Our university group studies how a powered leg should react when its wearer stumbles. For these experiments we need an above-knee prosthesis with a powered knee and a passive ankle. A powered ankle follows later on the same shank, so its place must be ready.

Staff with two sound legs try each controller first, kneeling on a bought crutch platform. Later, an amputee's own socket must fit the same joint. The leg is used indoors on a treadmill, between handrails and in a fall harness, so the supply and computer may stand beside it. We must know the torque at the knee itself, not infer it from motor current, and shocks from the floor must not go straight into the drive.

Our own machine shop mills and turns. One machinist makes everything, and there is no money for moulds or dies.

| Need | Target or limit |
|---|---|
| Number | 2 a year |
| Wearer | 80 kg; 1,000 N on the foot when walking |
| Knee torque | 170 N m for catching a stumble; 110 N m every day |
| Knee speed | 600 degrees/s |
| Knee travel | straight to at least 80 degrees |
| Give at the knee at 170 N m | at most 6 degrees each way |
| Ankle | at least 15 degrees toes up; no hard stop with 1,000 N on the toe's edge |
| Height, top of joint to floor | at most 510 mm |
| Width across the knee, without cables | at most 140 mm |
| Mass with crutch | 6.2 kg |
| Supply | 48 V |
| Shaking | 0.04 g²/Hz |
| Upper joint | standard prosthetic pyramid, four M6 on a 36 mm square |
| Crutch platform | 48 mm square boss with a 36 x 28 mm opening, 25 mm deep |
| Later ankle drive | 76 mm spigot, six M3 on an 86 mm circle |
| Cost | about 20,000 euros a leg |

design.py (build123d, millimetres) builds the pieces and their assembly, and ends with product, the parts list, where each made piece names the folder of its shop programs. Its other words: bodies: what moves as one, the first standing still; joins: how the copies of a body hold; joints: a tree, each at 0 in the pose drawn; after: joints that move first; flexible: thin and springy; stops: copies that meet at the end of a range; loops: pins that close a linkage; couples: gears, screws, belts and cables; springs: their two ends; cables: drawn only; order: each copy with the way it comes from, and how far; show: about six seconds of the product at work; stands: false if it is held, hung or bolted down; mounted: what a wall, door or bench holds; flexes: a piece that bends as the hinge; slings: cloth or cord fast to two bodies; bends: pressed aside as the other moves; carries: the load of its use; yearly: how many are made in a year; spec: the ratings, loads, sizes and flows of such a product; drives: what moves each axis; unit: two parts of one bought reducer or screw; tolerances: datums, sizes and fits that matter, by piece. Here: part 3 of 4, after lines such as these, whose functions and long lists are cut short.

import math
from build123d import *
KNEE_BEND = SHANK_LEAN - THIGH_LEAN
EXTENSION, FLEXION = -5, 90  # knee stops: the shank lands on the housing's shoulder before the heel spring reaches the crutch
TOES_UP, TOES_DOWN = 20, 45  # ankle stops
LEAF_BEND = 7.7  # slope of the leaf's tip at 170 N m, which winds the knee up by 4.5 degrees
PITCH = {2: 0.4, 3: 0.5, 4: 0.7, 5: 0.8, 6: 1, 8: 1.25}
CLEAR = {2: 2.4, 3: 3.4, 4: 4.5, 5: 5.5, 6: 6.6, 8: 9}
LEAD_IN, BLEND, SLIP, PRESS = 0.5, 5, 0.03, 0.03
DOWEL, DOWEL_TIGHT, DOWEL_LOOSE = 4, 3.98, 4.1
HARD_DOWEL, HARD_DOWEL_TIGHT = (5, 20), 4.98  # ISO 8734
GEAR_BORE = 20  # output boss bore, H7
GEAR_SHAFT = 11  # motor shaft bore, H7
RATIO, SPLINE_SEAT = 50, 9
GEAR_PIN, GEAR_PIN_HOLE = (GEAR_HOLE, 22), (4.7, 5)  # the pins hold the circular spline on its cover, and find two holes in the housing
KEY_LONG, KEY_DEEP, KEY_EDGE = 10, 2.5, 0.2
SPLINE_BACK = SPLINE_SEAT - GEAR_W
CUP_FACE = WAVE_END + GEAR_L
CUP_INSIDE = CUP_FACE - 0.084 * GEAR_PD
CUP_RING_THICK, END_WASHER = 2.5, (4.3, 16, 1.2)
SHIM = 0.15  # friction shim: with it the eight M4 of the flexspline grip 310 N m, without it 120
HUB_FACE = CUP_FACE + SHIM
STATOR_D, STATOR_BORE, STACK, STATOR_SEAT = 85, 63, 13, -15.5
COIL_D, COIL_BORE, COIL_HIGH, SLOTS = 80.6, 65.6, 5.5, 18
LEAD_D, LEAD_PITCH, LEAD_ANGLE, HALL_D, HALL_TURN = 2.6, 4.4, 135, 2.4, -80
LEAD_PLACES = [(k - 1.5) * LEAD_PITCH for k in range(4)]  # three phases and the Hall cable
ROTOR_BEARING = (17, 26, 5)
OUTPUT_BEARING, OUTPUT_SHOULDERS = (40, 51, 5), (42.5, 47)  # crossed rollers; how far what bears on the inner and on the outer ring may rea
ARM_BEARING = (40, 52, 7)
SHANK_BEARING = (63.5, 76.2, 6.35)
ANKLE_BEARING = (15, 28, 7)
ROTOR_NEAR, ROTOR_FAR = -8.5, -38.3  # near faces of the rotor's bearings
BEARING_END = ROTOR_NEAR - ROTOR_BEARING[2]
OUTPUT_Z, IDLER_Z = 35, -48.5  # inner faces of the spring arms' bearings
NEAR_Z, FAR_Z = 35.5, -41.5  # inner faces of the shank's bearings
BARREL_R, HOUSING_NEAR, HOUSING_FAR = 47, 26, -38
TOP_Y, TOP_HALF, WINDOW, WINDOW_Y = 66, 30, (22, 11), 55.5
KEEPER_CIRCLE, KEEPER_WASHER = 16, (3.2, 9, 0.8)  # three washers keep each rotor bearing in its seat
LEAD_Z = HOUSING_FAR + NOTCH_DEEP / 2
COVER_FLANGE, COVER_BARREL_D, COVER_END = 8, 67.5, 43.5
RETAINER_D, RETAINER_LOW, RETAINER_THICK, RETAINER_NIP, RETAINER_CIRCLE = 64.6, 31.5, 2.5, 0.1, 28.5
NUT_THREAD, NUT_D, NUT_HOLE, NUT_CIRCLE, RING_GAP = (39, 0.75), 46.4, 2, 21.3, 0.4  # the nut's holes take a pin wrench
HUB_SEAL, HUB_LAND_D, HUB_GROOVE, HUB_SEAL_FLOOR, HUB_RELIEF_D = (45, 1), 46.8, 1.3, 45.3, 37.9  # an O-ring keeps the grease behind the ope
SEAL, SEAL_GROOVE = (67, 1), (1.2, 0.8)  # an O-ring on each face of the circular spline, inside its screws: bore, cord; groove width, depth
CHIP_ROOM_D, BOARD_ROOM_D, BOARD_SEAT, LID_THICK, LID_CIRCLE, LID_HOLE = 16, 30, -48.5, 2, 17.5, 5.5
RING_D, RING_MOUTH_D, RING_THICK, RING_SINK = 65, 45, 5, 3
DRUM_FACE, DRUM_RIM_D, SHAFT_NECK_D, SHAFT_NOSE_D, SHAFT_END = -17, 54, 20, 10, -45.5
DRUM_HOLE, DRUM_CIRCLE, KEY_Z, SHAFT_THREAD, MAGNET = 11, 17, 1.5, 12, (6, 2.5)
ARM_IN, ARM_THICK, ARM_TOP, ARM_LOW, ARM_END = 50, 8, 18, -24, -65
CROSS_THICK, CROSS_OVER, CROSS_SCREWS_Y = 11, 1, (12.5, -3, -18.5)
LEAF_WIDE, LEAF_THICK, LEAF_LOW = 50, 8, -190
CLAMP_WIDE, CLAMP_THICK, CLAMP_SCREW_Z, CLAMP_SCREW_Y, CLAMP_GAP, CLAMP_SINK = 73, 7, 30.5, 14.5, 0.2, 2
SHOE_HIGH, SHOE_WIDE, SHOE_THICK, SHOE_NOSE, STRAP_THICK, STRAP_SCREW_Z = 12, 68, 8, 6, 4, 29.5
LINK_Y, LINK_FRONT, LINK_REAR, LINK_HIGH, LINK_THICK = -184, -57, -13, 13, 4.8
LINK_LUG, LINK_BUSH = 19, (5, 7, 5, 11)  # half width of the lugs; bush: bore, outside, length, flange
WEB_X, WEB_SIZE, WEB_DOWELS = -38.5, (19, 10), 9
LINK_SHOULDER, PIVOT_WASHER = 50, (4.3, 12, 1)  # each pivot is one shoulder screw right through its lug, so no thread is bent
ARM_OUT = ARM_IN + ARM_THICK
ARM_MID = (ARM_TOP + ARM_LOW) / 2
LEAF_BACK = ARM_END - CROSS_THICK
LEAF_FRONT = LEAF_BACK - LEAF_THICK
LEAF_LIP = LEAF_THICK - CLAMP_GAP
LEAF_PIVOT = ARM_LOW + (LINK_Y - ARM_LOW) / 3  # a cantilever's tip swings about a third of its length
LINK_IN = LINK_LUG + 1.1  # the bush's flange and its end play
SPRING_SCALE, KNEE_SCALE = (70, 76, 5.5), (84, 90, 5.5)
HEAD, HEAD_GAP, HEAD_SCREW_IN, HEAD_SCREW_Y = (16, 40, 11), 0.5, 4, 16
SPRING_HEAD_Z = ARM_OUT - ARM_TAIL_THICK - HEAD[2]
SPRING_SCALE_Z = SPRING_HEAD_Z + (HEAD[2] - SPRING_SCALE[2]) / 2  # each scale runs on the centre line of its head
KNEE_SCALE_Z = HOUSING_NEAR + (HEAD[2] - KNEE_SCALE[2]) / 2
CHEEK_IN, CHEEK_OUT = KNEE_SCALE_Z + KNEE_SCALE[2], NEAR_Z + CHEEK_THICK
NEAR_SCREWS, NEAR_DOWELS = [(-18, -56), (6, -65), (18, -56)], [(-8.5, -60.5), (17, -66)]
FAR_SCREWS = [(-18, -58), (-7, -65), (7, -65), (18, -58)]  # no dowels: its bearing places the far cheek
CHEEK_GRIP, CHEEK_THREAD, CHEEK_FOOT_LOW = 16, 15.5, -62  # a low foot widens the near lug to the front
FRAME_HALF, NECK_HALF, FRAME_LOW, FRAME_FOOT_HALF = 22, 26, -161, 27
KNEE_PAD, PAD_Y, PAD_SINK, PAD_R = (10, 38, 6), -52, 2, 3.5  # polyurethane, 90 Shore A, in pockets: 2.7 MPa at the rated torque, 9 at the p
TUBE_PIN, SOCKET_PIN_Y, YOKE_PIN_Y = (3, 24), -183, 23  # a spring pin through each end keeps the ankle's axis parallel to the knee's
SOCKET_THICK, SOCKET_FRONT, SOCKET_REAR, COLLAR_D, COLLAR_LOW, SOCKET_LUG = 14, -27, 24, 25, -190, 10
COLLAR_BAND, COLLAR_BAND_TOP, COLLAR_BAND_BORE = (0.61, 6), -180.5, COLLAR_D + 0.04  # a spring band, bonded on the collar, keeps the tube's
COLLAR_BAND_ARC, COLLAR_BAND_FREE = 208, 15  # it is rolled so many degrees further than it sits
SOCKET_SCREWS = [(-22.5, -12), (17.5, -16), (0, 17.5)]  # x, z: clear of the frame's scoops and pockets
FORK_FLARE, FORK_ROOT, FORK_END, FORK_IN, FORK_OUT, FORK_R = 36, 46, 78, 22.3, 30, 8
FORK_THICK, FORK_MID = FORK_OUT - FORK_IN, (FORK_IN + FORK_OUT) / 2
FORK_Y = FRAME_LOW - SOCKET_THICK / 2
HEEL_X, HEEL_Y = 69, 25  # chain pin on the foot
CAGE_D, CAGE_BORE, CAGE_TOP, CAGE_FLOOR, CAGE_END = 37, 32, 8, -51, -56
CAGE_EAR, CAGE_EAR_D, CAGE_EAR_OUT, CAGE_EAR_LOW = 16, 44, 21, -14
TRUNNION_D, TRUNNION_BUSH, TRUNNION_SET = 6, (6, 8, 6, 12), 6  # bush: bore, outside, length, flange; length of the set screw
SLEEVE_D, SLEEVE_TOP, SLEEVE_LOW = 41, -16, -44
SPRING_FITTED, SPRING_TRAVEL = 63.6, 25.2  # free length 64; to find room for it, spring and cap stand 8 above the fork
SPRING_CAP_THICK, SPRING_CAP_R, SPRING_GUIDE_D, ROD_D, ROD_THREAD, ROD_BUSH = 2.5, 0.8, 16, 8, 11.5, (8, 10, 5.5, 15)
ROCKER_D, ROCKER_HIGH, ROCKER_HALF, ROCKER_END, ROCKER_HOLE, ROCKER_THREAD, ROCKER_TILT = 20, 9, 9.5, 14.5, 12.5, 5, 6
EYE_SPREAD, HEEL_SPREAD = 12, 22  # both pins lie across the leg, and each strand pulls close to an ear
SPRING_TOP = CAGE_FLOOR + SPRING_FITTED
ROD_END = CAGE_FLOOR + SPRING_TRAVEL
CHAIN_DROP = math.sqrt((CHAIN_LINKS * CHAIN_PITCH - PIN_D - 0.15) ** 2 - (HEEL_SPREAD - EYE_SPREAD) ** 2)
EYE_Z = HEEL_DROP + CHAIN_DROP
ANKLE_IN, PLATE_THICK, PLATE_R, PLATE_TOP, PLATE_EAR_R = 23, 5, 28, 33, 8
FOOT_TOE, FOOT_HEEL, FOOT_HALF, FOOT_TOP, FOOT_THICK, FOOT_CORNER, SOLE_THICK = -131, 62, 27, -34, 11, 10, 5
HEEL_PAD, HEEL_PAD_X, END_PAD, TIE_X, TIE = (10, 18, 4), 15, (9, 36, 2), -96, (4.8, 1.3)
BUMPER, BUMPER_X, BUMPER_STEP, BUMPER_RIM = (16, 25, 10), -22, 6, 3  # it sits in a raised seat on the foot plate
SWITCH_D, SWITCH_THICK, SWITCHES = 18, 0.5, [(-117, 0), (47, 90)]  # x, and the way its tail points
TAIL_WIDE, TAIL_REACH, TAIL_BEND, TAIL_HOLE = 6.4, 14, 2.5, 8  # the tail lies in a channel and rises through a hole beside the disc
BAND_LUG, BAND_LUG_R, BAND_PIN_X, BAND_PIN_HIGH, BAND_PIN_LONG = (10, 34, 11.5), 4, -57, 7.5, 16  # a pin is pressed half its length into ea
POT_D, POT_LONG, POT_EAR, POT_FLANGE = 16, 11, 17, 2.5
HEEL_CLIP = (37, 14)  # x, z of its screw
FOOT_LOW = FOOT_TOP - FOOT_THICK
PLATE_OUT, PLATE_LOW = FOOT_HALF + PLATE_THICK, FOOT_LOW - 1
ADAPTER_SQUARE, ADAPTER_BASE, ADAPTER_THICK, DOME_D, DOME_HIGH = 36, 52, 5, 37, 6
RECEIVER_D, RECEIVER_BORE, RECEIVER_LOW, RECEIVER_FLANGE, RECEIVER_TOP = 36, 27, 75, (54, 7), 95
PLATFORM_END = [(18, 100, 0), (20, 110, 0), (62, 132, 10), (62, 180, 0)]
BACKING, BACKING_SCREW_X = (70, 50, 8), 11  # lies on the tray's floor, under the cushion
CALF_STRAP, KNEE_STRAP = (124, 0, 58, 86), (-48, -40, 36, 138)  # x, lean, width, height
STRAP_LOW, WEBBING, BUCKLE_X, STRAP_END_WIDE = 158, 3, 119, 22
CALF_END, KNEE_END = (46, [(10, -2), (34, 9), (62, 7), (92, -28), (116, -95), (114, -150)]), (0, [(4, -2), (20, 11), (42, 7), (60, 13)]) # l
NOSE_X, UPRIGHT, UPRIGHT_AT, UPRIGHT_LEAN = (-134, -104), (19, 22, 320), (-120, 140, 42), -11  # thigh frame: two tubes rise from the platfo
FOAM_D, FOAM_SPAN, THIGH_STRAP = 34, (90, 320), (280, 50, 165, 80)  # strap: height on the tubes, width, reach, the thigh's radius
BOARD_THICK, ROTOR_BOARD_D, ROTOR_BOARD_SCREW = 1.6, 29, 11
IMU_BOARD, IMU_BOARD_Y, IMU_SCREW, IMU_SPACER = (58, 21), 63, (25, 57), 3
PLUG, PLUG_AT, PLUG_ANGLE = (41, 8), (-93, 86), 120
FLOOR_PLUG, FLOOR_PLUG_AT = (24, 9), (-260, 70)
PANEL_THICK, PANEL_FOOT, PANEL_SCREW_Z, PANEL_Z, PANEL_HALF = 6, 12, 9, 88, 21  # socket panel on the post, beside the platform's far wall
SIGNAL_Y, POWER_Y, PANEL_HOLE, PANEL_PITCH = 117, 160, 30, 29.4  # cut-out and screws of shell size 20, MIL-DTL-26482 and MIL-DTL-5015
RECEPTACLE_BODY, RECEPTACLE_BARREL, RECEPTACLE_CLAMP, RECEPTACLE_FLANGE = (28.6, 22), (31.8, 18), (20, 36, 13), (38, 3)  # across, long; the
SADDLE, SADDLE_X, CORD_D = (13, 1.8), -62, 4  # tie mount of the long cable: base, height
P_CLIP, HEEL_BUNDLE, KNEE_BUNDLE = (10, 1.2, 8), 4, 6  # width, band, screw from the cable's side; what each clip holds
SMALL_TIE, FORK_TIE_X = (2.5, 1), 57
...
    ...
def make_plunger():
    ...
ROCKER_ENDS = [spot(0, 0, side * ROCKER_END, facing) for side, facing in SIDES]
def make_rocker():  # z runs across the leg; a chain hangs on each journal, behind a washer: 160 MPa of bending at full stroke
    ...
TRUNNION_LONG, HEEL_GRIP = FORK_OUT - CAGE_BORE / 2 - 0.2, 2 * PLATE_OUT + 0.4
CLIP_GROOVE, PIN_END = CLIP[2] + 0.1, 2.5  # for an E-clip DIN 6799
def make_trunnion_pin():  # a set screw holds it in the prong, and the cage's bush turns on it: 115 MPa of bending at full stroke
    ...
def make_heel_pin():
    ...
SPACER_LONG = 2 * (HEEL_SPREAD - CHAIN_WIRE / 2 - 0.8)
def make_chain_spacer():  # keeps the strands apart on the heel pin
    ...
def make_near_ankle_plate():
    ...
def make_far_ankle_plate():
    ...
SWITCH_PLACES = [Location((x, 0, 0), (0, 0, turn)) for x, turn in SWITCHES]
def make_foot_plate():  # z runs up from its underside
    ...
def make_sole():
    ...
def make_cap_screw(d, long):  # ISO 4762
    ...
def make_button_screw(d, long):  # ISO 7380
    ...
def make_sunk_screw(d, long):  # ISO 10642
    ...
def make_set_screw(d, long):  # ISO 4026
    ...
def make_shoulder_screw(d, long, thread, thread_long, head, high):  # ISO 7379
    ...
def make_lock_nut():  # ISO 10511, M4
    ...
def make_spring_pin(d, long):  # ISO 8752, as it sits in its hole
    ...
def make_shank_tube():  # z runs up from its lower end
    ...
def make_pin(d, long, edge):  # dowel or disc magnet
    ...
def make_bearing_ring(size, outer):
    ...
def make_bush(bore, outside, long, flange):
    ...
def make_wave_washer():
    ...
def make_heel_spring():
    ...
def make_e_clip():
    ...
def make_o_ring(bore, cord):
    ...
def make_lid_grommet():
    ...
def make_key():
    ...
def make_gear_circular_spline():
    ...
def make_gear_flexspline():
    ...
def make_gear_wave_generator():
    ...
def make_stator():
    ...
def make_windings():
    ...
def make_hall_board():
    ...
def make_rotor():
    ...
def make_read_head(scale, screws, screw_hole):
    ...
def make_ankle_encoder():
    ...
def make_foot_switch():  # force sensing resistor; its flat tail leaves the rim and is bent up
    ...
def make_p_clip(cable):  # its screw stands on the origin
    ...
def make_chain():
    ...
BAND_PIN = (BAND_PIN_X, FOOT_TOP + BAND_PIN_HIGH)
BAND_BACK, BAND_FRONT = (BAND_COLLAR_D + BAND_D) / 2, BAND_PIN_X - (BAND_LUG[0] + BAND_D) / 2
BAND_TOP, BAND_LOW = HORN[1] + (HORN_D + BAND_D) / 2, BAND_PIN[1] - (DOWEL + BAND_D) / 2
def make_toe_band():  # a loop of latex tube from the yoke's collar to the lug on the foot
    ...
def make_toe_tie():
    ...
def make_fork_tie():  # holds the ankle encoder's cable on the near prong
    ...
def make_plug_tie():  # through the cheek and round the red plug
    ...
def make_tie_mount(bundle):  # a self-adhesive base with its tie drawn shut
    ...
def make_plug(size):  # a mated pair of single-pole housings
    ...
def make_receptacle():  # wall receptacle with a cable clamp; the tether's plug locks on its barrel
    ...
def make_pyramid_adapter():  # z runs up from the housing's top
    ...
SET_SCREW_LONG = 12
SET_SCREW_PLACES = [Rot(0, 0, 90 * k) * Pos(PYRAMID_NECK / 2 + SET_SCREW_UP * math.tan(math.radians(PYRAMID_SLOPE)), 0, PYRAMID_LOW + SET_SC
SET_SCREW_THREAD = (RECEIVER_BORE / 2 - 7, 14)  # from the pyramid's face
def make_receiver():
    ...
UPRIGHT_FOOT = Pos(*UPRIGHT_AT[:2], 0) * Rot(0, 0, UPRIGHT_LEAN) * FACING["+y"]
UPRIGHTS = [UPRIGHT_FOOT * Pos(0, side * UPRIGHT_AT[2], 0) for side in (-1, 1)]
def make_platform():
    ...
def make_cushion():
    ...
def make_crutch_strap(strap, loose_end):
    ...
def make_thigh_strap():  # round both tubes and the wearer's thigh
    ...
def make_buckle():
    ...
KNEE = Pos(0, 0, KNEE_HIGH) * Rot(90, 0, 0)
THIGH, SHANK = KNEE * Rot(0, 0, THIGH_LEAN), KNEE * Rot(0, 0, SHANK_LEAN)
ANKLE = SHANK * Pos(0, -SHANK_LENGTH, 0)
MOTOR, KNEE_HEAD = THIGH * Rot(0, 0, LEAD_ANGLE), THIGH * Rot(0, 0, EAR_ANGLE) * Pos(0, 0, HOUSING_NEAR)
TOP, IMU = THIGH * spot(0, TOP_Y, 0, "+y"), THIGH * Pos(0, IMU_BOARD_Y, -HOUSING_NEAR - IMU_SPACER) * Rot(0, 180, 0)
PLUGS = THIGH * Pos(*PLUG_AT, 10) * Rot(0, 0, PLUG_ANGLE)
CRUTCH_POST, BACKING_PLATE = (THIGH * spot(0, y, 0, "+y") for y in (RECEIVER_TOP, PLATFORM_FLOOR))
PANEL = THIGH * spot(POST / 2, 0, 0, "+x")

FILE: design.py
SIGNAL, POWER = (PANEL * Pos(PANEL_Z, y, PANEL_THICK) for y in (SIGNAL_Y, POWER_Y))
CALF, OVER_KNEE = (THIGH * Pos(x, STRAP_LOW, 0) * Rot(0, 0, lean) for x, lean, *_ in (CALF_STRAP, KNEE_STRAP))
FLOOR = Pos(*FLOOR_PLUG_AT, FLOOR_PLUG[1] / 2)
CROSS, CLAMP, STRAP = (SHANK * spot(x, y, 0, "-x") for x, y in [(ARM_END, ARM_MID), (LEAF_FRONT, ARM_MID), (LEAF_FRONT, LINK_Y)])
KNEE_CLIP = THIGH * KNEE_CLIP_SEAT.location
BILGE = [Vector(SADDLE_X, y, -z) for z, y, _ in PLATFORM_END[1:3]]
CRUTCH_SADDLE = THIGH * Plane((BILGE[0] + 2 * BILGE[1]) / 3, (1, 0, 0), (BILGE[1] - BILGE[0]).cross(Vector(1, 0, 0))).location
FORK_TIE = SHANK * Pos(FORK_TIE_X, FORK_Y, FORK_MID)
FOOT_CLIP = ANKLE * spot(HEEL_CLIP[0], FOOT_TOP, HEEL_CLIP[1], "+y") * Rot(0, 0, -90)
CAGE = SHANK * spot(HEEL_X, FORK_Y, 0, "+y")
ROCKER, HEEL_PIN = SHANK * Pos(HEEL_X, FORK_Y + EYE_Z, 0), ANKLE * Pos(HEEL_X, HEEL_Y, HEEL_GRIP / 2)
LINK_SCREWS = [SHANK * Pos(x, LINK_Y, -LINK_SHOULDER / 2) for x in (LINK_FRONT, LINK_REAR)]
FOOT = ANKLE * spot(0, FOOT_LOW, 0, "+y")
CHAINS = [SHANK * Plane((HEEL_X, FORK_Y + EYE_Z, s * EYE_SPREAD), (1, 0, 0), (0, CHAIN_DROP, s * (EYE_SPREAD - HEEL_SPREAD))).location for s in (1, -1)]
RED = SHANK * CHEEK_EDGE * Pos(RED_PLUG_AT, RED_PLUG[1] / 2, 0)
TOE_RED = SHANK * Pos(*TOE_PLUG_AT, CHEEK_OUT + TOE_PLUG[1] / 2) * Rot(0, 0, TOE_PLUG_ANGLE)
REDUCER = Pos(0, 0, SPLINE_SEAT) * Rot(0, 180, 0)
HUB_DOWEL_LONG, WEB_DOWEL_LONG = 12, 10

if __name__ == "__main__":
    m2x5, m3x10, m3x16, m4x12, m4x16, m4x20, m4x25 = (make_cap_screw(*size) for size in [(2, 5), (3, 10), (3, 16), (4, 12), (4, 16), (4, 20), (4, 25)])
    m5x16, m5x25, m5x30, m6x30 = (make_cap_screw(*size) for size in [(5, 16), (5, 25), (5, 30), (6, 30)])
    keeper_screw, clip_screw, plate_screw = make_button_screw(3, 5), make_button_screw(4, 8), make_sunk_screw(5, 16)
    cap_screw, adapter_screw, receiver_screw, backing_screw = (make_sunk_screw(*size) for size in [(3, 10), (6, 16), (6, 20), (8, 25)])
    set_screw = make_set_screw(8, SET_SCREW_LONG)
    link_screw, link_bush, link_plate = make_shoulder_screw(5, LINK_SHOULDER, 4, 8, 9, 4), make_bush(*LINK_BUSH), make_link_plate()
    pivot_washer, lock_nut, gear_pin, tube_pin = make_ring(*PIVOT_WASHER), make_lock_nut(), make_spring_pin(*GEAR_PIN), make_spring_pin(*TUBE_PIN)
    trunnion_bush, trunnion_set, upright, foam = make_bush(*TRUNNION_BUSH), make_set_screw(3, TRUNNION_SET), make_ring(*UPRIGHT), make_ring(UPRIGHT[1], FOAM_D, FOAM_SPAN[1] - FOAM_SPAN[0], 2)
    rotor_outer, arm_outer, shank_outer, ankle_outer = (make_bearing_ring(size, True) for size in (ROTOR_BEARING, ARM_BEARING, SHANK_BEARING, ANKLE_BEARING))
    rotor_inner, arm_inner, shank_inner, ankle_inner = (make_bearing_ring(size, False) for size in (ROTOR_BEARING, ARM_BEARING, SHANK_BEARING, ANKLE_BEARING))
    hard_dowel, web_dowel, magnet = make_pin(*HARD_DOWEL, 0.5), make_pin(DOWEL, WEB_DOWEL_LONG, 0.4), make_pin(*MAGNET, 0.2)
    keeper, board_spacer = make_ring(*KEEPER_WASHER), make_ring(3.2, 6, IMU_SPACER)
    knee_pad, end_pad, trunnion, chain = make_knee_pad(), make_end_pad(), make_trunnion_pin(), make_chain()
    plug, e_clip, foot_switch, buckle = make_plug(PLUG), make_e_clip(), make_foot_switch(), make_buckle()
    rotor_seats = [THIGH * Pos(0, 0, z - ROTOR_BEARING[2]) for z in (ROTOR_NEAR, ROTOR_FAR)]
    keeper_seats = places(KEEPER_PLACES, BEARING_END, "-z") + places(KEEPER_PLACES, HOUSING_FAR)
    shank_seats = [THIGH * Pos(0, 0, z) for z in (NEAR_Z, FAR_Z - SHANK_BEARING[2])]
    ankle_seats = [ANKLE * Pos(0, 0, z) for z in (ANKLE_IN, -AXLE_HALF)]
    pivots = [(x, side, facing) for side, facing in SIDES for x in (LINK_FRONT, LINK_REAR)]
    nut_seats = [place * FLIP for place in LINK_SCREWS]
    assembly = Compound(children=[
        THIGH * make_knee_housing(),  # Knee housing-1
        THIGH * make_gear_cover(),  # Gear cover-1
        THIGH * make_end_cap(),  # End cap-1
        THIGH * spot(0, 0, CAP_END, "-z") * make_encoder_lid(),  # Encoder lid-1
        THIGH * spot(0, 0, CAP_END, "-z") * make_lid_grommet(),  # Lid grommet-1
        MOTOR * make_stator(),  # Stator-1
        MOTOR * make_windings(),  # Windings-1
        MOTOR * Rot(0, 0, HALL_TURN) * make_hall_board(),  # Hall board-1
        MOTOR * Pos(STATOR_D / 2 + 0.3, 0, LEAD_Z) * Plane.YZ.location * make_lead_grommet(),  # Lead grommet-1
        THIGH * REDUCER * make_gear_circular_spline(),  # Circular spline-1
        *[THIGH * Pos(0, 0, z) * make_o_ring(*SEAL) for z in (SPLINE_BACK - SEAL_GROOVE[1] + SEAL[1] / 2, SPLINE_SEAT + SEAL_GROOVE[1] - SEAL[1] / 2)],  # O-ring
        THIGH * Pos(0, 0, WASHER_SEAT) * make_wave_washer(),  # Wave washer-1
        *[place * rotor_outer for place in rotor_seats],  # Rotor bearing outer ring
        *[place * rotor_inner for place in rotor_seats],  # Rotor bearing inner ring
        THIGH * Pos(0, 0, OUTPUT_Z) * make_bearing_ring(OUTPUT_BEARING, True),  # Output bearing outer ring-1
        THIGH * Pos(0, 0, OUTPUT_Z) * make_bearing_ring(OUTPUT_BEARING, False),  # Output bearing inner ring-1
        THIGH * make_bearing_retainer(),  # Bearing retainer-1
        *[THIGH * place * cap_screw for place in places(RETAINER_SCREWS, RETAINER_LOW, "-z")],  # Retainer screw
        THIGH * Pos(0, 0, CAP_END) * arm_outer,  # Arm bearing outer ring-1
        THIGH * Pos(0, 0, CAP_END) * arm_inner,  # Arm bearing inner ring-1
        *[place * shank_outer for place in shank_seats],  # Shank bearing outer ring
        *[place * shank_inner for place in shank_seats],  # Shank bearing inner ring
        *[THIGH * place * keeper for place in keeper_seats],  # Keeper washer
        *[THIGH * place * Pos(0, 0, KEEPER_WASHER[2]) * keeper_screw for place in keeper_seats],  # Keeper screw
        *[THIGH * place * m4x25 for place in places(GEAR_SCREWS, SPLINE_SEAT + COVER_FLANGE)],  # Gear screw

        *[THIGH * place * gear_pin for place in places(GEAR_PINS, SPLINE_SEAT + COVER_FLANGE)],  # Gear pin
        *[THIGH * place * cap_screw for place in places(RIB_PLACES, CAP_BACK, "-z")],  # Cap screw
        *[THIGH * place * m2x5 for place in places(LID_SCREWS, CAP_END - LID_THICK, "-z")],  # Lid screw
        THIGH * Pos(0, 0, BOARD_SEAT - BOARD_THICK) * make_rotor_board(),  # Rotor board-1
        *[THIGH * place * m2x5 for place in places(ROTOR_BOARD_SCREWS, BOARD_SEAT - BOARD_THICK, "-z")],  # Rotor board screw
        IMU * make_thigh_board(),  # Thigh board-1
        *[IMU * place * board_spacer for place in places(IMU_HOLES, -IMU_SPACER)],  # Board spacer
        *[IMU * place * m3x10 for place in places(IMU_HOLES, BOARD_THICK)],  # Thigh board screw
        KNEE_HEAD * make_read_head(KNEE_SCALE, KNEE_HEAD_SCREWS, CLEAR[3]),  # Knee read head-1
        *[KNEE_HEAD * place * m3x16 for place in places(KNEE_HEAD_SCREWS, HEAD[2])],  # Knee head screw
        TOP * make_pyramid_adapter(),  # Pyramid adapter-1
        *[TOP * place * adapter_screw for place in places(ADAPTER_SCREWS, ADAPTER_THICK)],  # Adapter screw
        TOP * make_receiver(),  # Pyramid receiver-1
        *[TOP * place * receiver_screw for place in places(ADAPTER_SCREWS, RECEIVER_TOP - TOP_Y - RECEIVER_FLANGE[1], "-z")],  # Receiver screw
        *[TOP * place * Pos(0, 0, SET_SCREW_LONG) * set_screw for place in SET_SCREW_PLACES],  # Set screw
        CRUTCH_POST * make_crutch_post(),  # Crutch post-1
        BACKING_PLATE * make_backing_plate(),  # Backing plate-1
        *[BACKING_PLATE * place * backing_screw for place in places(BACKING_SCREWS, BACKING[2])],  # Backing screw
        THIGH * make_platform(),  # Crutch platform-1
        THIGH * make_cushion(),  # Crutch cushion-1
        *[THIGH * place * upright for place in UPRIGHTS],  # Thigh tube
        *[THIGH * place * Pos(0, 0, FOAM_SPAN[0]) * foam for place in UPRIGHTS],  # Foam sleeve
        THIGH * UPRIGHT_FOOT * Pos(0, 0, THIGH_STRAP[0]) * make_thigh_strap(),  # Thigh strap-1
        CALF * make_crutch_strap(CALF_STRAP, CALF_END),  # Calf strap-1
        OVER_KNEE * make_crutch_strap(KNEE_STRAP, KNEE_END),  # Knee strap-1
        *[place * Rot(0, turn, 0) * Pos(0, 0, PLATFORM_END[-1][0] + WEBBING) * buckle for place in (THIGH * Pos(BUCKLE_X, STRAP_LOW, 0), OVER_KNEE * Pos(0, BLEND, 0)) for turn in (0, 180)],  # Buckle
        PLUGS * plug,  # Blue plug-1
        PLUGS * Pos(0, PLUG[1], 0) * plug,  # Green plug-1
        PLUGS * Pos(0, 0, -PLUG[1]) * plug,  # Black plug-1
        PANEL * make_socket_panel(),  # Socket panel-1
        *[PANEL * place * m5x16 for place in places(PANEL_SCREWS, PANEL_THICK)],  # Panel screw
        SIGNAL * make_receptacle(),  # Signal socket-1
        POWER * make_receptacle(),  # Motor socket-1
        *[socket * place * m3x10 for socket in (SIGNAL, POWER) for place in places(RECEPTACLE_SCREWS, RECEPTACLE_FLANGE[1])],  # Flange screw
        KNEE_CLIP * make_p_clip(KNEE_BUNDLE),  # Knee clip-1
        CRUTCH_SADDLE * make_tie_mount(CORD_D),  # Crutch tie mount-1
        FLOOR * make_plug(FLOOR_PLUG),  # Switch plug-1
        THIGH * make_rotor_shaft(),  # Rotor shaft-1
        THIGH * make_rotor(),  # Rotor-1
        THIGH * Pos(0, 0, SHAFT_END) * magnet,  # Rotor magnet-1
        THIGH * Pos(0, 0, ROTOR_NEAR) * make_rotor_spacer(),  # Rotor spacer-1
        THIGH * spot(0, GEAR_SHAFT / 2 - KEY_DEEP, KEY_Z, "+y") * Rot(0, 0, 90) * make_key(),  # Key-1
        THIGH * REDUCER * make_gear_wave_generator(),  # Wave generator-1
        THIGH * Pos(0, 0, SPLINE_SEAT) * make_ring(*END_WASHER),  # End washer-1
        THIGH * Pos(0, 0, SPLINE_SEAT + END_WASHER[2]) * m4x12,  # Thread-locked end screw-1
        SHANK * REDUCER * make_gear_flexspline(),  # Flexspline-1
        SHANK * Pos(0, 0, CUP_INSIDE - CUP_RING_THICK) * make_cup_ring(),  # Cup ring-1
        *[SHANK * place * m4x16 for place in places(CUP_SCREWS, CUP_INSIDE - CUP_RING_THICK, "-z")],  # Cup screw
        SHANK * Pos(0, 0, CUP_FACE) * make_boss_ring(GEAR_BORE + 0.4, SHIM),  # Friction shim-1
        SHANK * make_output_hub(),  # Output hub-1
        SHANK * Pos(0, 0, HUB_SEAL_Z) * make_o_ring(*HUB_SEAL),  # Hub O-ring-1
        SHANK * make_hub_nut(),  # Hub nut-1
        *[SHANK * place * make_pin(DOWEL, HUB_DOWEL_LONG, 0.4) for place in places(HUB_DOWELS, HUB_BACK)],  # Hub dowel
        SHANK * make_near_arm(),  # Near arm-1
        SHANK * make_far_arm(),  # Far arm-1
        SHANK * Pos(0, 0, ARM_OUT) * make_hub_ring(),  # Hub ring-1
        *[SHANK * place * m4x16 for place in places(HUB_SCREWS, ARM_OUT + RING_THICK - RING_SINK)],  # Hub screw
        SHANK * Pos(0, 0, SPRING_HEAD_Z) * make_read_head(SPRING_SCALE, SPRING_HEAD_SCREWS, 3),  # Spring read head-1
        *[SHANK * place * m3x10 for place in places(SPRING_HEAD_SCREWS, ARM_OUT)],  # Spring head screw
        CROSS * make_cross_plate(),  # Cross plate-1
        *[CROSS * place * m5x30 for place in places(CROSS_SCREWS, CROSS_THICK + LEAF_LIP)],  # Cross screw
        SHANK * Pos(LEAF_FRONT, LEAF_LOW, 0) * make_knee_leaf(),  # Leaf spring-1
        CLAMP * make_leaf_clamp(),  # Leaf clamp-1
        *[CLAMP * place * m5x16 for place in places(CLAMP_SCREWS, CLAMP_THICK - CLAMP_SINK)],  # Clamp screw
        SHANK * spot(LEAF_BACK, LINK_Y, 0, "+y") * make_leaf_shoe(),  # Leaf shoe-1
        STRAP * make_leaf_strap(),  # Leaf strap-1
        *[STRAP * Pos(side * STRAP_SCREW_Z, 0, STRAP_THICK) * m4x20 for side in (-1, 1)],  # Strap screw
        *[SHANK * spot(LINK_MID, LINK_Y, side * LINK_IN, facing) * link_plate for side, facing in SIDES],  # Link plate
        SHANK * Pos(WEB_X, LINK_Y, 0) * make_link_web(),  # Link web-1
        *[SHANK * spot(WEB_X + x, LINK_Y, side * (LINK_IN + 2.5 - WEB_DOWEL_LONG), facing) * web_dowel for side, facing in SIDES for x, _ in WEB_PINS],  # Web dowel
        *[SHANK * spot(x, LINK_Y, side * LINK_IN, facing) * FLIP * link_bush for x, side, facing in pivots],  # Link bush
        *[place * link_screw for place in LINK_SCREWS],  # Link screw
        *[place * pivot_washer for place in nut_seats],  # Pivot washer
        *[place * Pos(0, 0, PIVOT_WASHER[2]) * lock_nut for place in nut_seats],  # Pivot nut
        SHANK * make_shank_frame(),  # Shank frame-1
        SHANK * make_near_cheek(),  # Near cheek-1
        SHANK * make_far_cheek(),  # Far cheek-1
        *[SHANK * place * m6x30 for place in places(NEAR_SCREWS, FRAME_HALF + CHEEK_GRIP) + places(FAR_SCREWS, -FRAME_HALF - CHEEK_GRIP, "-z")],  # Cheek screw
        *[SHANK * place * hard_dowel for place in places(NEAR_DOWELS, FRAME_HALF - HARD_DOWEL[1] / 2)],  # Cheek dowel
        SHANK * Pos(0, 0, KNEE_SCALE_Z) * make_ring(*KNEE_SCALE),  # Knee scale-1
        SHANK * Pos(0, 0, SPRING_SCALE_Z) * make_ring(*SPRING_SCALE),  # Spring scale-1
        *[SHANK * spot(side * (NECK_HALF - PAD_SINK), PAD_Y, 0, facing) * Rot(0, 0, 90) * knee_pad for side, facing in ((-1, "-x"), (1, "+x"))],  # Knee stop pad
        RED * make_plug(RED_PLUG),  # Red plug-1
        SHANK * CHEEK_EDGE * Pos(RED_TIE_AT, 0, 0) * make_plug_tie(),  # Plug tie-1
        TOE_RED * make_plug(TOE_PLUG),  # Toe plug-1
        SHANK * spot(0, FRAME_LOW, 0, "+y") * make_tube_socket(),  # Tube socket-1
        *[SHANK * spot(x, FRAME_LOW - SOCKET_THICK, z, "-y") * m5x25 for x, z in SOCKET_SCREWS],  # Socket screw
        SHANK * spot(0, COLLAR_BAND_TOP, 0, "+y") * Rot(0, 0, -COLLAR_BAND_ARC / 2) * make_collar_band(),  # Collar band-1
        *[SHANK * spot(HEEL_X, FORK_Y, side * FORK_OUT, facing) * trunnion for side, facing in SIDES],  # Trunnion pin
        *[SHANK * spot(HEEL_X + (TRUNNION_D - SLIP) / 2 + TRUNNION_SET, FORK_Y, side * FORK_MID, "+x") * trunnion_set for side, _ in SIDES],  # Trunnion set screw
        FORK_TIE * make_fork_tie(),  # Fork tie-1
        SHANK * spot(0, TUBE_LOW, 0, "+y") * make_shank_tube(),  # Shank tube-1
        *[SHANK * Pos(0, y, TUBE_PIN[1] / 2) * tube_pin for y in TUBE_PINS_Y],  # Tube pin
        ANKLE * make_ankle_yoke(),  # Ankle yoke-1
        ANKLE * make_ankle_axle(),  # Ankle axle-1
        ANKLE * Pos(0, 0, AXLE_HALF - MAGNET[1]) * magnet,  # Ankle magnet-1
        CAGE * make_spring_cage(),  # Spring cage-1
        *[SHANK * spot(HEEL_X, FORK_Y, side * CAGE_EAR_OUT, facing) * trunnion_bush for side, facing in SIDES],  # Trunnion bush
        CAGE * Pos(0, 0, SLEEVE_LOW) * make_spring_sleeve(),  # Spring sleeve-1
        CAGE * spot(0, 0, CAGE_END, "-z") * make_bush(*ROD_BUSH),  # Rod bush-1
        CAGE * Pos(0, 0, CAGE_FLOOR) * make_heel_spring(),  # Heel spring-1
        CAGE * make_spring_cap(),  # Spring cap-1
        CAGE * make_plunger(),  # Plunger-1
        CAGE * Pos(0, 0, ROD_END + CAP_GRIP) * m5x25,  # Plunger screw-1
        ROCKER * make_rocker(),  # Rocker-1
        ROCKER * spot(-HARD_DOWEL[1] / 2, 0, 0, "+x") * hard_dowel,  # Rocker pin-1
        *[ROCKER * place * keeper for place in ROCKER_ENDS],  # Rocker washer
        *[ROCKER * place * Pos(0, 0, KEEPER_WASHER[2]) * keeper_screw for place in ROCKER_ENDS],  # Rocker screw
        HEEL_PIN * make_heel_pin(),  # Heel pin-1
        *[HEEL_PIN * Pos(0, 0, low + 0.05) * e_clip for low in (0, -HEEL_GRIP - CLIP_GROOVE)],  # E-clip
        *[place * chain for place in CHAINS],  # Chain
        ANKLE * Pos(HEEL_X, HEEL_Y, -SPACER_LONG / 2) * make_chain_spacer(),  # Chain spacer-1
        *[place * ankle_outer for place in ankle_seats],  # Ankle bearing outer ring
        *[place * ankle_inner for place in ankle_seats],  # Ankle bearing inner ring
        ANKLE * make_near_ankle_plate(),  # Near ankle plate-1
        ANKLE * make_far_ankle_plate(),  # Far ankle plate-1
        *[ANKLE * spot(x, y, side * PLATE_OUT, facing) * plate_screw for side, facing in SIDES for x, y in PLATE_SCREWS],  # Plate screw
        ANKLE * Pos(0, 0, PLATE_OUT) * make_ankle_encoder(),  # Ankle encoder-1
        ANKLE * Pos(POT_EAR, 0, PLATE_OUT + POT_FLANGE) * m3x10,  # Ankle encoder screw-1
        FOOT * make_foot_plate(),  # Foot plate-1
        ANKLE * spot(0, FOOT_LOW - SOLE_THICK, 0, "+y") * make_sole(),  # Sole-1
        *[FOOT * place * foot_switch for place in SWITCH_PLACES],  # Foot switch
        ANKLE * spot(BUMPER_X, BUMPER_LOW, 0, "+y") * make_bumper(),  # Ankle bumper-1
        ANKLE * spot(HEEL_PAD_X, FOOT_TOP, 0, "+y") * make_stop_pad(),  # Ankle stop pad-1
        *[ANKLE * spot(x, FOOT_TOP, 0, "+y") * end_pad for x in (FOOT_TOE + END_PAD[0] / 2 + 1, FOOT_HEEL - END_PAD[0] / 2 - 1)],  # End pad
        *[ANKLE * spot(*BAND_PIN, side * (BAND_LUG[1] - BAND_PIN_LONG) / 2, facing) * make_pin(DOWEL, BAND_PIN_LONG, 0.4) for side, facing in SIDES],  # Band pin
        FOOT_CLIP * make_p_clip(HEEL_BUNDLE),  # Cable clip-1
        *[place * Pos(0, 0, 2 * P_CLIP[1]) * clip_screw for place in (FOOT_CLIP, KNEE_CLIP)],  # Clip screw
        ANKLE * make_toe_band(),  # Toe band-1
        ANKLE * spot(TIE_X, (FOOT_TOP + FOOT_LOW - SOLE_THICK) / 2, 0, "-x") * make_toe_tie(),  # Toe tie-1
    ])


# ---------------------------------------------------------------- product

def at(frame, *point):
    return [round(v, 3) for v in (frame * Pos(*point)).position]


def way(frame, *direction):
    return [round(v, 4) for v in ((frame * Pos(*direction)).position - frame.position).normalized()]


def copies(name, count=1, first=1):
    return [f"{name}-{k}" for k in range(first, first + count)]


def ones(*names):
    return [f"{name}-1" for name in names]


def made(folder, material="aluminium 7075-T6", finish="aluminium"):
    return {"folder": folder, "material": material, "finish": finish}


def bought(name, material, finish, grams, **more):
    return {"bought": name, "material": material, "finish": finish, "grams": grams, **more}


def thread(male, d, start, end, pitch=None):
    return {"male": male, "d": d, "pitch": pitch or PITCH[d], "from": [round(v, 3) for v in start], "to": [round(v, 3) for v in end]}


def put(names, direction=None, travel=60, **more):
    return {"put": [names] if isinstance(names, str) else names, **({"from": direction, "travel": travel} if direction else {}), **more}


def group(name, steps, direction, travel):
    return [{"group": name, "steps": steps}, put("@" + name, direction, travel)]


def cable(d, finish, *runs):
    """Each run is a body, a frame and points in that frame."""
    stations = [(body, Vector(at(frame, *p))) for body, frame, *points in runs for p in points]
    steps = [(b[1] - a[1]).normalized() for a, b in zip(stations, stations[1:])]
    heads = [(a + b).normalized() for a, b in zip(steps[:1] + steps, steps + steps[-1:])]
    return {"d": d, "finish": finish, "through": [[body, list(p), [round(v, 3) for v in head]] for (body, p), head in zip(stations, heads)]}


def into(socket, place):
    return "thigh", socket, (*place, -RECEPTACLE_CLAMP[1] - 8), (*place, -RECEPTACLE_BODY[1])


def through_clip(body, clip, bundle, ends, x=0, z=0):
    return body, clip, *[(x - P_CLIP[2] - bundle / 2, end * P_CLIP[0] / 2, P_CLIP[1] + bundle / 2 + z) for end in ends]


def switch_tail(k):
    return "foot", FOOT * SWITCH_PLACES[k], (TAIL_REACH - SWITCH_THICK / 2, 0, FOOT_THICK)


SIGNAL_PLACES, POWER_PLACES = circle_of(4.2, 6), circle_of(2, 3)
PLUG_LEADS = [(-1, [("shank", TOE_RED, (-TOE_PLUG[0] / 2, 0, 0), (-8, 0, 0), (-12.5, 4.5, -0.5), (-7.5, 8.5, -1)), ("shank", SHANK, (6, -43, 44.5), (20, -42, 44.5), (32, -37, 44.8), (39, -30, 45.5))]),
              (1, [("shank", RED, (-RED_PLUG[0] / 2, 0, 0), (-12, 0.3, 0.3), (-17, 2.5, 3))])]
POLE_PLACES = [(0, 0), (0, -PLUG[1]), (PLUG[1], 0)]
NEAR, FAR = way(KNEE, 0, 0, 1), way(KNEE, 0, 0, -1)
ABOVE, BELOW, FRONT, REAR = way(SHANK, 0, 1, 0), way(SHANK, 0, -1, 0), way(SHANK, -1, 0, 0), way(SHANK, 1, 0, 0)
THIGH_UP, THIGH_DOWN, THIGH_REAR = way(THIGH, 0, 1, 0), way(THIGH, 0, -1, 0), way(THIGH, 1, 0, 0)
MOTOR_NAME = "frameless torque motor 85 x 13, high-speed winding, 48 V, 1.43 N m, 4.5 N m peak, 5800 rpm, with Hall sensors"
REDUCER_NAME = "strain wave reducer, high-torque cup component set 25, 50 to 1: 51 N m rated, 127 repeated, 242 momentary"
CRUTCH_NAME = "kneeling crutch without its leg: platform, cushion, thigh frame, straps and buckles"
PLUG_NAME = "power plug pair, three dovetailed poles, 45 A"
ARM_BEARING_NAME, SHANK_BEARING_NAME = "thin section bearing 40 x 52 x 7, sealed, 3.4 kN", "thin section bearing 63.5 x 76.2 x 6.35, four-point, sealed, 4.9 kN"
OUTPUT_BEARING_NAME = "crossed roller bearing 40 x 51 x 5, RAU4005 CC0, whole rings, preloaded, 2.74 kN"
STAINLESS = ("stainless steel 303", "stainless steel")


def rings(name, number):
    return [f"{name} bearing outer ring-{number}", f"{name} bearing inner ring-{number}"]


product = {
    "name": "Powered knee ankle prosthesis",
    "yearly": 2,
    "pieces": {
        **{name: made(name.lower().replace(" ", "_")) for name in [
            "Knee housing", "Gear cover", "Bearing retainer", "End cap", "Encoder lid", "Rotor shaft", "Hub ring", "Near arm", "Far arm", "Cross plate", "Leaf clamp", "Leaf shoe", "Leaf strap", "Link plate",
            "Shank frame", "Near cheek", "Far cheek", "Backing plate", "Ankle yoke", "Spring cage", "Spring cap", "Plunger", "Chain spacer", "Near ankle plate", "Far ankle plate", "Foot plate"]},
        **{name: made(name.lower().replace(" ", "_"), finish="#242426 anodised") for name in ["Tube socket", "Link web", "Crutch post", "Socket panel"]},
        **{name: made(name.lower().replace(" ", "_"), *STAINLESS) for name in ["Rotor spacer", "Cup ring", "Ankle axle"]},
        **{name: made(name.lower().replace(" ", "_"), "stainless steel 420", "stainless steel") for name in ["Trunnion pin", "Heel pin", "Rocker"]},
        "Output hub": {**made("output_hub"), "threads": [thread(True, NUT_THREAD[0], (0, 0, HUB_FACE), (0, 0, NUT_THREAD_END), NUT_THREAD[1])]},
        "Hub nut": {**made("hub_nut", *STAINLESS), "threads": [thread(False, NUT_THREAD[0], (0, 0, OUTPUT_Z), (0, 0, RETAINER_LOW), NUT_THREAD[1])]},
        "Collar band": {**made("collar_band", "stainless spring steel 301", "stainless steel"), "flexible": True},
        "Spring sleeve": made("spring_sleeve", "acetal (POM)", "white plastic"),
        "Sole": made("sole", "rubber", "black rubber"),
        "Lead grommet": made("lead_grommet", "rubber", "black rubber"),
        # Knee pads and ankle bumper are cut from polyurethane rubber of 90 Shore A.
        "Knee stop pad": made("knee_pad", "rubber PU", "#c8242c rubber"),
        "Ankle bumper": made("bumper", "rubber PU", "#c8242c rubber"),
        "Ankle stop pad": made("stop_pad", "rubber", "#c8242c rubber"),
        "End pad": made("end_pad", "rubber", "#d8343c rubber"),
        "Rotor board": made("rotor_board", "FR4", "green plastic"),
        "Thigh board": made("thigh_board", "FR4", "green plastic"),
        "Stator": bought(MOTOR_NAME, "electrical steel", "dark grey steel", 164),
        "Windings": bought(MOTOR_NAME, "copper", "copper", 168),
        "Hall board": bought(MOTOR_NAME, "FR4", "green plastic", 3.5),
        "Rotor": bought(MOTOR_NAME, "steel with neodymium magnets", "nickel", 120),
        "Circular spline": bought(REDUCER_NAME, "cast iron", "grey steel", 210),
        "Flexspline": bought(REDUCER_NAME, "alloy steel", "bright steel", 84),
        "Wave generator": bought(REDUCER_NAME, "bearing steel", "bright steel", 126),
        **{f"Rotor bearing {ring} ring": {"bought": "BEARING 6803"} for ring in ("outer", "inner")},
        **{f"Ankle bearing {ring} ring": {"bought": "BEARING 6902"} for ring in ("outer", "inner")},
        **{f"Output bearing {ring} ring": bought(OUTPUT_BEARING_NAME, "bearing steel", "ground steel", grams) for ring, grams in (("outer", 17), ("inner", 10))},
        **{f"Arm bearing {ring} ring": bought(ARM_BEARING_NAME, "bearing steel", "ground steel", grams) for ring, grams in (("outer", 20), ("inner", 13))},
        **{f"Shank bearing {ring} ring": bought(SHANK_BEARING_NAME, "bearing steel", "ground steel", grams) for ring, grams in (("outer", 33), ("inner", 22))},
        "Leaf spring": bought("unidirectional glass-epoxy spring bar 50 x 8, ground to 0.05, cut to 208", "glass-fibre epoxy", "#2c2a2a plastic", 156),
        # With the bumper beside it, a step takes it to 30 % of its length, where it lasts some 1.5 million steps; one screw frees it.
        "Heel spring": bought("die spring ISO 10243, light load, 32 x 64, 53 N/mm, stroke 25.6", "spring steel", "bright steel", 110),
        "Shank tube": bought("carbon-fibre tube 19 x 13, cut to 151 and cross-drilled 3 at both ends", "carbon-fibre epoxy", "#1e1c1c plastic", 35),
        "Knee read head": bought("absolute optical read head, BiSS, 5 V, for a ring of 90", "aluminium", "dark grey paint", 18),
        "Spring read head": bought("absolute optical read head, BiSS, 5 V, for a ring of 76", "aluminium", "dark grey paint", 18,
                                   threads=[thread(False, 3, (*p, HEAD[2]), (*p, 0)) for p in SPRING_HEAD_SCREWS]),
        "Knee scale": bought("absolute scale ring 84 x 90 x 5.5", "stainless steel", "stainless steel", 35),
        "Spring scale": bought("absolute scale ring 70 x 76 x 5.5", "stainless steel", "stainless steel", 30),
        "Ankle encoder": bought("on-axis magnetic angle encoder 16 mm, 12 bit, 5 V", "aluminium", "aluminium", 6),
        "Foot switch": bought("force sensing resistor 18 mm", "PET", "black plastic", 0.3, flexible=True),
        "Pyramid adapter": bought("four-hole prosthetic pyramid adapter, 136 kg", "titanium", "titanium", 66),
        "Pyramid receiver": bought("four-hole prosthetic pyramid receiver, 136 kg", "aluminium", "titanium", 72,
                                   threads=[thread(False, 8, *[(place * Pos(0, 0, z)).position for z in SET_SCREW_THREAD[::-1]]) for place in SET_SCREW_PLACES]),
        "Crutch platform": bought(CRUTCH_NAME, "PA6-GF30", "#1c1c1e plastic", 760),
        "Thigh tube": bought(CRUTCH_NAME, "aluminium", "#242426 anodised", 78),
        "Foam sleeve": bought(CRUTCH_NAME, "foam", "#2a2a2c foam", 10),
        "Thigh strap": bought(CRUTCH_NAME, "webbing", "black fabric", 45),
        "Crutch cushion": bought(CRUTCH_NAME, "foam", "#2a2a2c foam", 60),
        "Calf strap": bought(CRUTCH_NAME, "webbing", "black fabric", 35),
        "Knee strap": bought(CRUTCH_NAME, "webbing", "black fabric", 30),
        "Buckle": bought(CRUTCH_NAME, "acetal", "#303034 plastic", 13),
        "Blue plug": bought(PLUG_NAME, "PC", "#3c6cd0 plastic", 5),
        "Green plug": bought(PLUG_NAME, "PC", "#14502c plastic", 5),
        "Black plug": bought(PLUG_NAME, "PC", "black plastic", 5),
        "Red plug": bought("signal plug pair, two poles, 3 A", "PA6", "#c8242c plastic", 1),
        "Toe plug": bought("short signal plug pair, two poles, 1 A", "PA6", "#c8242c plastic", 0.6),
        "Signal socket": bought("bayonet wall receptacle with cable clamp, MIL-DTL-26482 MS3110F20-41P, 41 contacts 7.5 A", "aluminium", "black paint", 55),

        "Motor socket": bought("threaded wall receptacle with cable clamp, MIL-DTL-5015 MS3100F20-19P, 3 contacts of size 8, 73 A", "aluminium", "black paint", 70),
        "Switch plug": bought("signal plug, two poles, 3 A", "PA6", "black plastic", 2),
        "Chain": bought("straight link machine chain No. 4, 3 x 14, 5 links, 97 kg", "mild steel", "zinc steel", 12),
        "Lid grommet": bought("snap-in rubber grommet, 3 mm cable, 5.5 mm hole, 2 mm panel", "rubber", "black rubber", 0.2),
        "Toe band": bought("latex tube 5 x 2, tied to a loop of 140 free length, 25 N at 280", "rubber NR", "#c8b060 rubber", 4),
        "Toe tie": bought("cable tie 4.8 x 200, nylon, 220 N", "pa66", "#f07838 plastic", 1.3, flexible=True),
        **{name: bought("cable tie 2.5 x 100, nylon, 80 N", "pa66", "black plastic", 0.3, flexible=True) for name in ("Fork tie", "Plug tie")},
        "Crutch tie mount": bought("self-adhesive tie mount 13 x 13 with cable tie 2.5, round 4 mm", "pa66", "black plastic", 0.5),
        "Cable clip": bought("nylon P-clip 4 mm, 10 wide, M4, black", "pa6", "black plastic", 0.55, flexible=True),
        "Knee clip": bought("nylon P-clip 6 mm, 10 wide, M4, black", "pa6", "black plastic", 0.65, flexible=True),
        "Wave washer": bought("wave spring washer for bearing 6000, 25.6 x 21.4 x 0.3, 40 N", "spring steel", "bright steel", 0.365, flexible=True),
        "Friction shim": bought("diamond-coated friction shim 20.4 x 39 x 0.15 for a size 25 flexspline, friction 0.4", "spring steel", "dark grey steel", 0.9),
        **{name: bought("large or penny washer ISO7093 M3, 9 x 0.8, zinc steel", "mild steel", "zinc steel", 0.35) for name in ("Keeper washer", "Rocker washer")},
        **{name: bought("hardened dowel pin 5 m6 x 20, steel, ISO 8734", "hardened steel, 60 HRC", "ground steel", 3.08) for name in ("Cheek dowel", "Rocker pin")},
        # An on-axis angle sensor reads a field that lies across the shaft.
        **{name: bought("diametrically magnetised disc magnet 6 x 2.5, N35H, nickel plated", "neodymium", "nickel", 0.53) for name in ("Rotor magnet", "Ankle magnet")},
        "End washer": bought("large or penny washer M4, 16 x 1.2, zinc steel", "mild steel", "zinc steel", 1.75),
        "Board spacer": bought("round spacer M3 x 3, bore 3.2, outside 6, nylon", "pa6", "natural white nylon", 0.07),
        "Key": bought("parallel key DIN6885 A 4 x 4 x 10, steel C45", "steel C45", "bright steel", 1.15),
        "Link bush": bought("flanged plain bush 5 x 7 x 5, flange 11, plastic", "filled pa6 with solid lubricant", "dark grey plastic", 0.22),
        "Rod bush": bought("flanged plain bush 8 x 10 x 5.5, flange 15, plastic", "filled pa6 with solid lubricant", "dark grey plastic", 0.36),
        "Trunnion bush": bought("flanged plain bush 6 x 8 x 6, flange 12, plastic", "filled pa6 with solid lubricant", "dark grey plastic", 0.28),
        "Gear pin": bought("slotted spring pin ISO 8752, 4.5 x 22", "spring steel", "blackened steel", 1.7),
        "Tube pin": bought("slotted spring pin ISO 8752, 3 x 24", "spring steel", "blackened steel", 0.8),
        "Pivot washer": bought("large or penny washer ISO7093 M4, 12 x 1, zinc steel", "mild steel", "zinc steel", 0.77),
        "Link screw": bought(f"shoulder screw 5 x {LINK_SHOULDER}, M4, 12.9", "alloy steel 12.9", "zinc flake steel", 10.2, threads=[thread(True, 4, (0, 0, -2), (0, 0, -8))]),
        **{name: {"bought": f"ISO4762 {size} 12.9", "finish": "zinc flake steel"} for name, size in [("Cup screw", "M4x16"), ("Gear screw", "M4x25"), ("Cheek screw", "M6x30")]},
        **{name: {"bought": size, **({"finish": "zinc steel"} if size.startswith("ISO") else {})} for size, names in {
            "ISO4762 M2x5": ["Lid screw", "Rotor board screw"], "ISO4762 M3x10": ["Spring head screw", "Ankle encoder screw", "Thigh board screw", "Flange screw"],
            "ISO4762 M3x16": ["Knee head screw"], "ISO4762 M4x12": ["Thread-locked end screw"], "ISO4762 M4x16": ["Hub screw"], "ISO4762 M4x20": ["Strap screw"],
            "ISO4762 M5x16": ["Clamp screw", "Panel screw"], "ISO4762 M5x25": ["Socket screw", "Plunger screw"], "ISO4762 M5x30": ["Cross screw"],
            "ISO7380 M3x5": ["Keeper screw", "Rocker screw"], "ISO7380 M4x8": ["Clip screw"], "ISO10642 M5x16": ["Plate screw"], "ISO10642 M3x10": ["Cap screw", "Retainer screw"],
            "ISO10642 M6x16": ["Adapter screw"], "ISO10642 M6x20": ["Receiver screw"], "ISO10642 M8x25 10.9": ["Backing screw"], "ISO4026 M8x12": ["Set screw"], "ISO4026 M3x6": ["Trunnion set screw"],
            "ISO2338 4x12": ["Hub dowel"], "ISO2338 4x10": ["Web dowel"], "ISO2338 4x16": ["Band pin"], "ISO10511 M4": ["Pivot nut"],
            "DIN6799 4": ["E-clip"], "ORING 67x1": ["O-ring"], "ORING 45x1": ["Hub O-ring"]}.items() for name in names},
    },
    # Every screw takes a thread lock of medium strength. Chains, heel spring and toe band span two bodies, and each is listed with one of them
    "bodies": {
        "thigh": ["Knee housing-1"],
        "rotor": ones("Rotor shaft", "Rotor", "Rotor magnet", "Rotor spacer", "Key", "Wave generator", "End washer", "Thread-locked end screw") + copies("Rotor bearing inner ring", 2),
        "spring arm": ones("Flexspline", "Cup ring", "Friction shim", "Output hub", "Hub O-ring", "Hub nut", "Hub dowel", "Near arm", "Far arm", "Hub ring", "Spring read head", "Cross plate", "Leaf spring", "Leaf clamp")
        + ones("Output bearing inner ring", "Arm bearing outer ring") + copies("Cup screw", 8) + copies("Hub screw", 12) + copies("Spring head screw", 2) + copies("Cross screw", 6) + copies("Clamp screw", 4),
        "shank": ones("Shank frame", "Near cheek", "Far cheek", "Knee scale", "Spring scale", "Red plug", "Plug tie", "Toe plug", "Tube socket", "Collar band", "Fork tie", "Shank tube", "Ankle yoke", "Ankle axle", "Ankle magnet", "Toe band")
        + copies("Shank bearing outer ring", 2) + copies("Ankle bearing inner ring", 2) + copies("Cheek screw", 7) + copies("Cheek dowel", 2) + copies("Knee stop pad", 2) + copies("Socket screw", 3) + copies("Tube pin", 2)
        + copies("Trunnion pin", 2) + copies("Trunnion set screw", 2) + ["Link screw-2", "Pivot washer-2", "Pivot nut-2"],
        "leaf tip": ones("Leaf shoe", "Leaf strap", "Link screw", "Pivot washer", "Pivot nut") + copies("Strap screw", 2),
        "link": ones("Link web") + copies("Link plate", 2) + copies("Web dowel", 4) + copies("Link bush", 4),
        "cage": ones("Spring cage", "Spring sleeve", "Rod bush", "Heel spring") + copies("Trunnion bush", 2),
        "plunger": ones("Plunger", "Spring cap", "Plunger screw", "Rocker pin"),
        "rocker": ones("Rocker") + copies("Rocker washer", 2) + copies("Rocker screw", 2) + copies("Chain", 2),
        "foot": ones("Foot plate", "Near ankle plate", "Far ankle plate", "Sole", "Heel pin", "Ankle encoder", "Ankle encoder screw", "Toe tie", "Chain spacer", "Cable clip", "Clip screw", "Ankle bumper", "Ankle stop pad")
        + copies("E-clip", 2) + copies("Ankle bearing outer ring", 2) + copies("Plate screw", 4) + copies("Foot switch", 2) + copies("End pad", 2) + copies("Band pin", 2),
    },
    # The plastic bushes and the spring pins are sold oversize and are drawn as they sit
    "joins": [
        *[[*ones(a, b), "glue"] for a, b in [("Stator", "Knee housing"), ("Rotor", "Rotor shaft"), ("Rotor magnet", "Rotor shaft"), ("Ankle magnet", "Ankle axle"), ("Knee scale", "Near cheek"), ("Spring scale", "Near cheek"),
                                             ("Shank tube", "Tube socket"), ("Shank tube", "Ankle yoke"), ("Sole", "Foot plate"), ("Lead grommet", "Knee housing"), ("Ankle bumper", "Foot plate"), ("Ankle stop pad", "Foot plate"),
                                             ("Ankle axle", "Ankle yoke"), ("Crutch tie mount", "Crutch platform"), ("Toe plug", "Near cheek"), ("Collar band", "Tube socket")]],
        *[[f"{name}-{k}", host, "glue"] for name, host in [("Knee stop pad", "Shank frame-1"), ("End pad", "Foot plate-1"), ("Foot switch", "Foot plate-1")] for k in (1, 2)],
        *[[name, host, "glue"] for name, host in zip(copies("Link screw", 2), ones("Leaf shoe", "Tube socket"))],  # retaining compound: the bushes turn, the screws don't
        *[[*ones(a, b), "press"] for a, b in [("Spring sleeve", "Spring cage"), ("Rod bush", "Spring cage"), ("Key", "Rotor shaft"), ("Rocker pin", "Plunger")]],
        *[[name, host, "press"] for names, host in [(ones("Hub dowel"), "Output hub-1"), (copies("Cheek dowel", 2), "Shank frame-1"), (copies("Cheek dowel", 2), "Near cheek-1"), (copies("Web dowel", 4), "Link web-1"),
                                                    (copies("Link bush", 2), "Link plate-1"), (copies("Link bush", 2, 3), "Link plate-2"), (copies("Trunnion bush", 2), "Spring cage-1"), (copies("Band pin", 2), "Foot plate-1"),
                                                    (copies("Gear pin", 2), "Gear cover-1"), (copies("Gear pin", 2), "Circular spline-1"), (["Tube pin-1"], "Tube socket-1"), (["Tube pin-2"], "Ankle yoke-1")] for name in names],
        *[[f"{ring} ring-{k + 1}", host + "-1", "press" if ring.endswith("outer") else "glue"] for ring, hosts in [
            ("Rotor bearing inner", ["Rotor shaft"] * 2), ("Ankle bearing inner", ["Ankle axle"] * 2), ("Arm bearing outer", ["Far arm"]), ("Arm bearing inner", ["End cap"]), ("Shank bearing outer", ["Near cheek", "Far cheek"]),
            ("Shank bearing inner", ["Gear cover", "End cap"]), ("Ankle bearing outer", ["Near ankle plate", "Far ankle plate"])] for k, host in enumerate(hosts)],
        *[["Leaf spring-1", name, "clamp"] for name in ones("Leaf clamp", "Leaf strap")],
        ["Toe tie-1", "Foot plate-1", "tie"], ["Fork tie-1", "Tube socket-1", "tie"], ["Plug tie-1", "Near cheek-1", "tie"], ["Plug tie-1", "Red plug-1", "tie"],
    ],
    "joints": [
        # The controller slows the knee from 600 to 200 degrees a second between 30 and 5 degrees before each pad, and the stop circuit brakes it within that way.
        # Wherever the drive drops out, the rotor then winds the leaf up to 100 N m at most, and a pad gets 140.
        {"name": "knee", "type": "hinge", "on": "thigh", "moves": "spring arm", "at": at(KNEE, 0, 0, 0), "axis": NEAR, "range": [EXTENSION - KNEE_BEND, FLEXION - KNEE_BEND]},
        {"name": "knee rotor", "type": "hinge", "on": "thigh", "moves": "rotor", "at": at(KNEE, 0, 0, 0), "axis": NEAR},
        # Knee spring and link have no stops of their own: the leaf holds them within 4.5 and 13 degrees each way.
        {"name": "knee spring", "type": "hinge", "on": "spring arm", "moves": "shank", "at": at(KNEE, 0, 0, 0), "axis": NEAR},
        # The leaf bends all along its free length
        {"name": "leaf", "type": "hinge", "on": "spring arm", "moves": "leaf tip", "at": at(SHANK, LEAF_BACK - LEAF_THICK / 2, LEAF_PIVOT, 0), "axis": NEAR, "range": [-LEAF_BEND, LEAF_BEND], "flexes": "Leaf spring-1"},
        {"name": "link", "type": "hinge", "on": "leaf tip", "moves": "link", "at": at(SHANK, LINK_FRONT, LINK_Y, 0), "axis": NEAR},
        {"name": "ankle", "type": "hinge", "on": "shank", "moves": "foot", "at": at(ANKLE, 0, 0, 0), "axis": NEAR, "range": [-TOES_UP, TOES_DOWN], "after": {"heel spring": SPRING_TRAVEL}},
        # The cage has no stops: it hangs on its pins and follows the line of the chains
        {"name": "trunnion", "type": "hinge", "on": "shank", "moves": "cage", "at": at(CAGE, 0, 0, 0), "axis": NEAR, "range": [-15, 15]},
        {"name": "heel spring", "type": "slide", "on": "cage", "moves": "plunger", "at": at(CAGE, 0, 0, CAGE_END), "axis": BELOW, "range": [0, SPRING_TRAVEL]},
        {"name": "rocker", "type": "hinge", "on": "plunger", "moves": "rocker", "at": at(ROCKER, 0, 0, 0), "axis": REAR, "range": [-ROCKER_TILT, ROCKER_TILT]},
    ],
    "loops": [{"between": ["link", "shank"], "at": at(SHANK, LINK_REAR, LINK_Y, 0), "axis": NEAR}],
    "stops": [
        *[{"joint": "knee", "at": end - KNEE_BEND, "between": [pad, "Knee housing-1"]} for end, pad in zip((EXTENSION, FLEXION), copies("Knee stop pad", 2))],
        *[{"joint": "ankle", "at": end, "between": [pad, "Ankle yoke-1"]} for end, pad in zip((-TOES_UP, TOES_DOWN), ones("Ankle bumper", "Ankle stop pad"))],
        {"joint": "heel spring", "at": 0, "between": ones("Plunger", "Rod bush")},
        {"joint": "heel spring", "at": SPRING_TRAVEL, "between": ones("Spring cap", "Spring cage")},
    ],
    "bends": [ones("Ankle bumper", "Ankle yoke")],
    "couples": [{"follows": "knee rotor", "drive": "knee", "ratio": -RATIO, "between": ones("Wave generator", "Flexspline"), "unit": True}],
    # Walking, stairs and rising stay under the reducer's 127 N m. The peak is kept for catching a stumble, and the drive's current limit caps it.
    "drives": [{"joint": "knee", "by": ones("Stator", "Rotor"), "rated": 51, "peak": 170, "speed": 600, "brake": False}],
    "springs": [
        {"copy": "Heel spring-1", "from": ["cage", at(CAGE, 0, 0, CAGE_FLOOR)], "to": ["plunger", at(CAGE, 0, 0, SPRING_TOP)]},
        # The band is tied 140 round and stretched to 280: its 25 N lift the toes five times over, until the chains are taut.
        {"copy": "Toe band-1", "from": ["shank", at(ANKLE, BAND_BACK, BAND_TOP, 0)], "to": ["foot", at(ANKLE, BAND_FRONT, BAND_LOW, 0)]},
    ],
    "slings": [[name, "rocker", "foot"] for name in copies("Chain", 2)],  # steel chains, which pull and fold as a cord does
    # Rails: 48 V, fused at 30 A, feeds a three-phase drive (20 A lasting; 66 A crest, 47 A rms, for 2 s; with a brake resistor); 5 V, 0.8 A feeds the sensors. Both stand beside the
    # treadmill and reach the leg by two screened tethers, whose plugs lock on the motor socket and the signal socket.
    # Stop circuit, in the drive's cabinet: the stop button on the handrail (two opening contacts) and the drive's ready contact feed the 48 V coil of a three-pole changeover contactor (63 A, drops in 15 ms).
    # On a stop, a drive trip or a lost supply it opens the torque-off input, takes the motor's tether off the drive and shorts the phases through three resistors of 0.33 ohm, 50 W, in star.
    # The motor then brakes itself with 54 A crest at most: from 600 degrees a second the knee stops within 26 degrees, and the reducer feels 60 N m.
    # The knee has no holding brake: without power it yields under load, damped by the shorted motor, so it is worn only between handrails, in a fall harness.
    # Motor: three 2.5 mm2 PTFE leads through the power plugs. Hall board with the winding's thermistor (7 cores) and rotor board (RS-422, 8 cores): the drive's inputs, a cable each.
    # Knee and spring read heads: the controller's BiSS inputs (6 cores each). Ankle encoder: an analogue input (3 cores). All three take 5 V through their own cables.
    # Thigh board: 5 V, differential I2C and three filtered analogue lines (9 cores); the heel and toe switches reach it by a white twin wire and a red plug each, the sound leg's switch by the long cable.
    "cables": [
        *[cable(LEAD_D, "black rubber", ("thigh", MOTOR, (COIL_D / 2 - 3, y, LEAD_Z), (STATOR_D / 2, y, LEAD_Z), (BARREL_R + 2, y, LEAD_Z), (61, y, LEAD_Z + 6)),
                ("thigh", PLUGS, (-PLUG[0] / 2 - 15, dy, dz - 6), (-PLUG[0] / 2 - 5, dy, dz), (-PLUG[0] / 2, dy, dz))) for y, (dy, dz) in zip(LEAD_PLACES, POLE_PLACES)],
        *[cable(LEAD_D, "black rubber", ("thigh", PLUGS, (PLUG[0] / 2, dy, dz), *[(PLUG[0] / 2 + x, dy, dz - z) for x, z in [(2.5, 0.2), (6.5, 1.7), (10.5, 5.3), (13, 12)]]),
                ("thigh", THIGH, *[(x + 3 * k, y - 2 * k, z + 2 * k) for x, y, z in [(-113, 117, -26), (-102, 122, -62), (-83, 140, -88), (-50, 158, -90)]]), into(POWER, place))
          for k, (dy, dz), place in zip((1, 2, 0), POLE_PLACES, POWER_PLACES)],
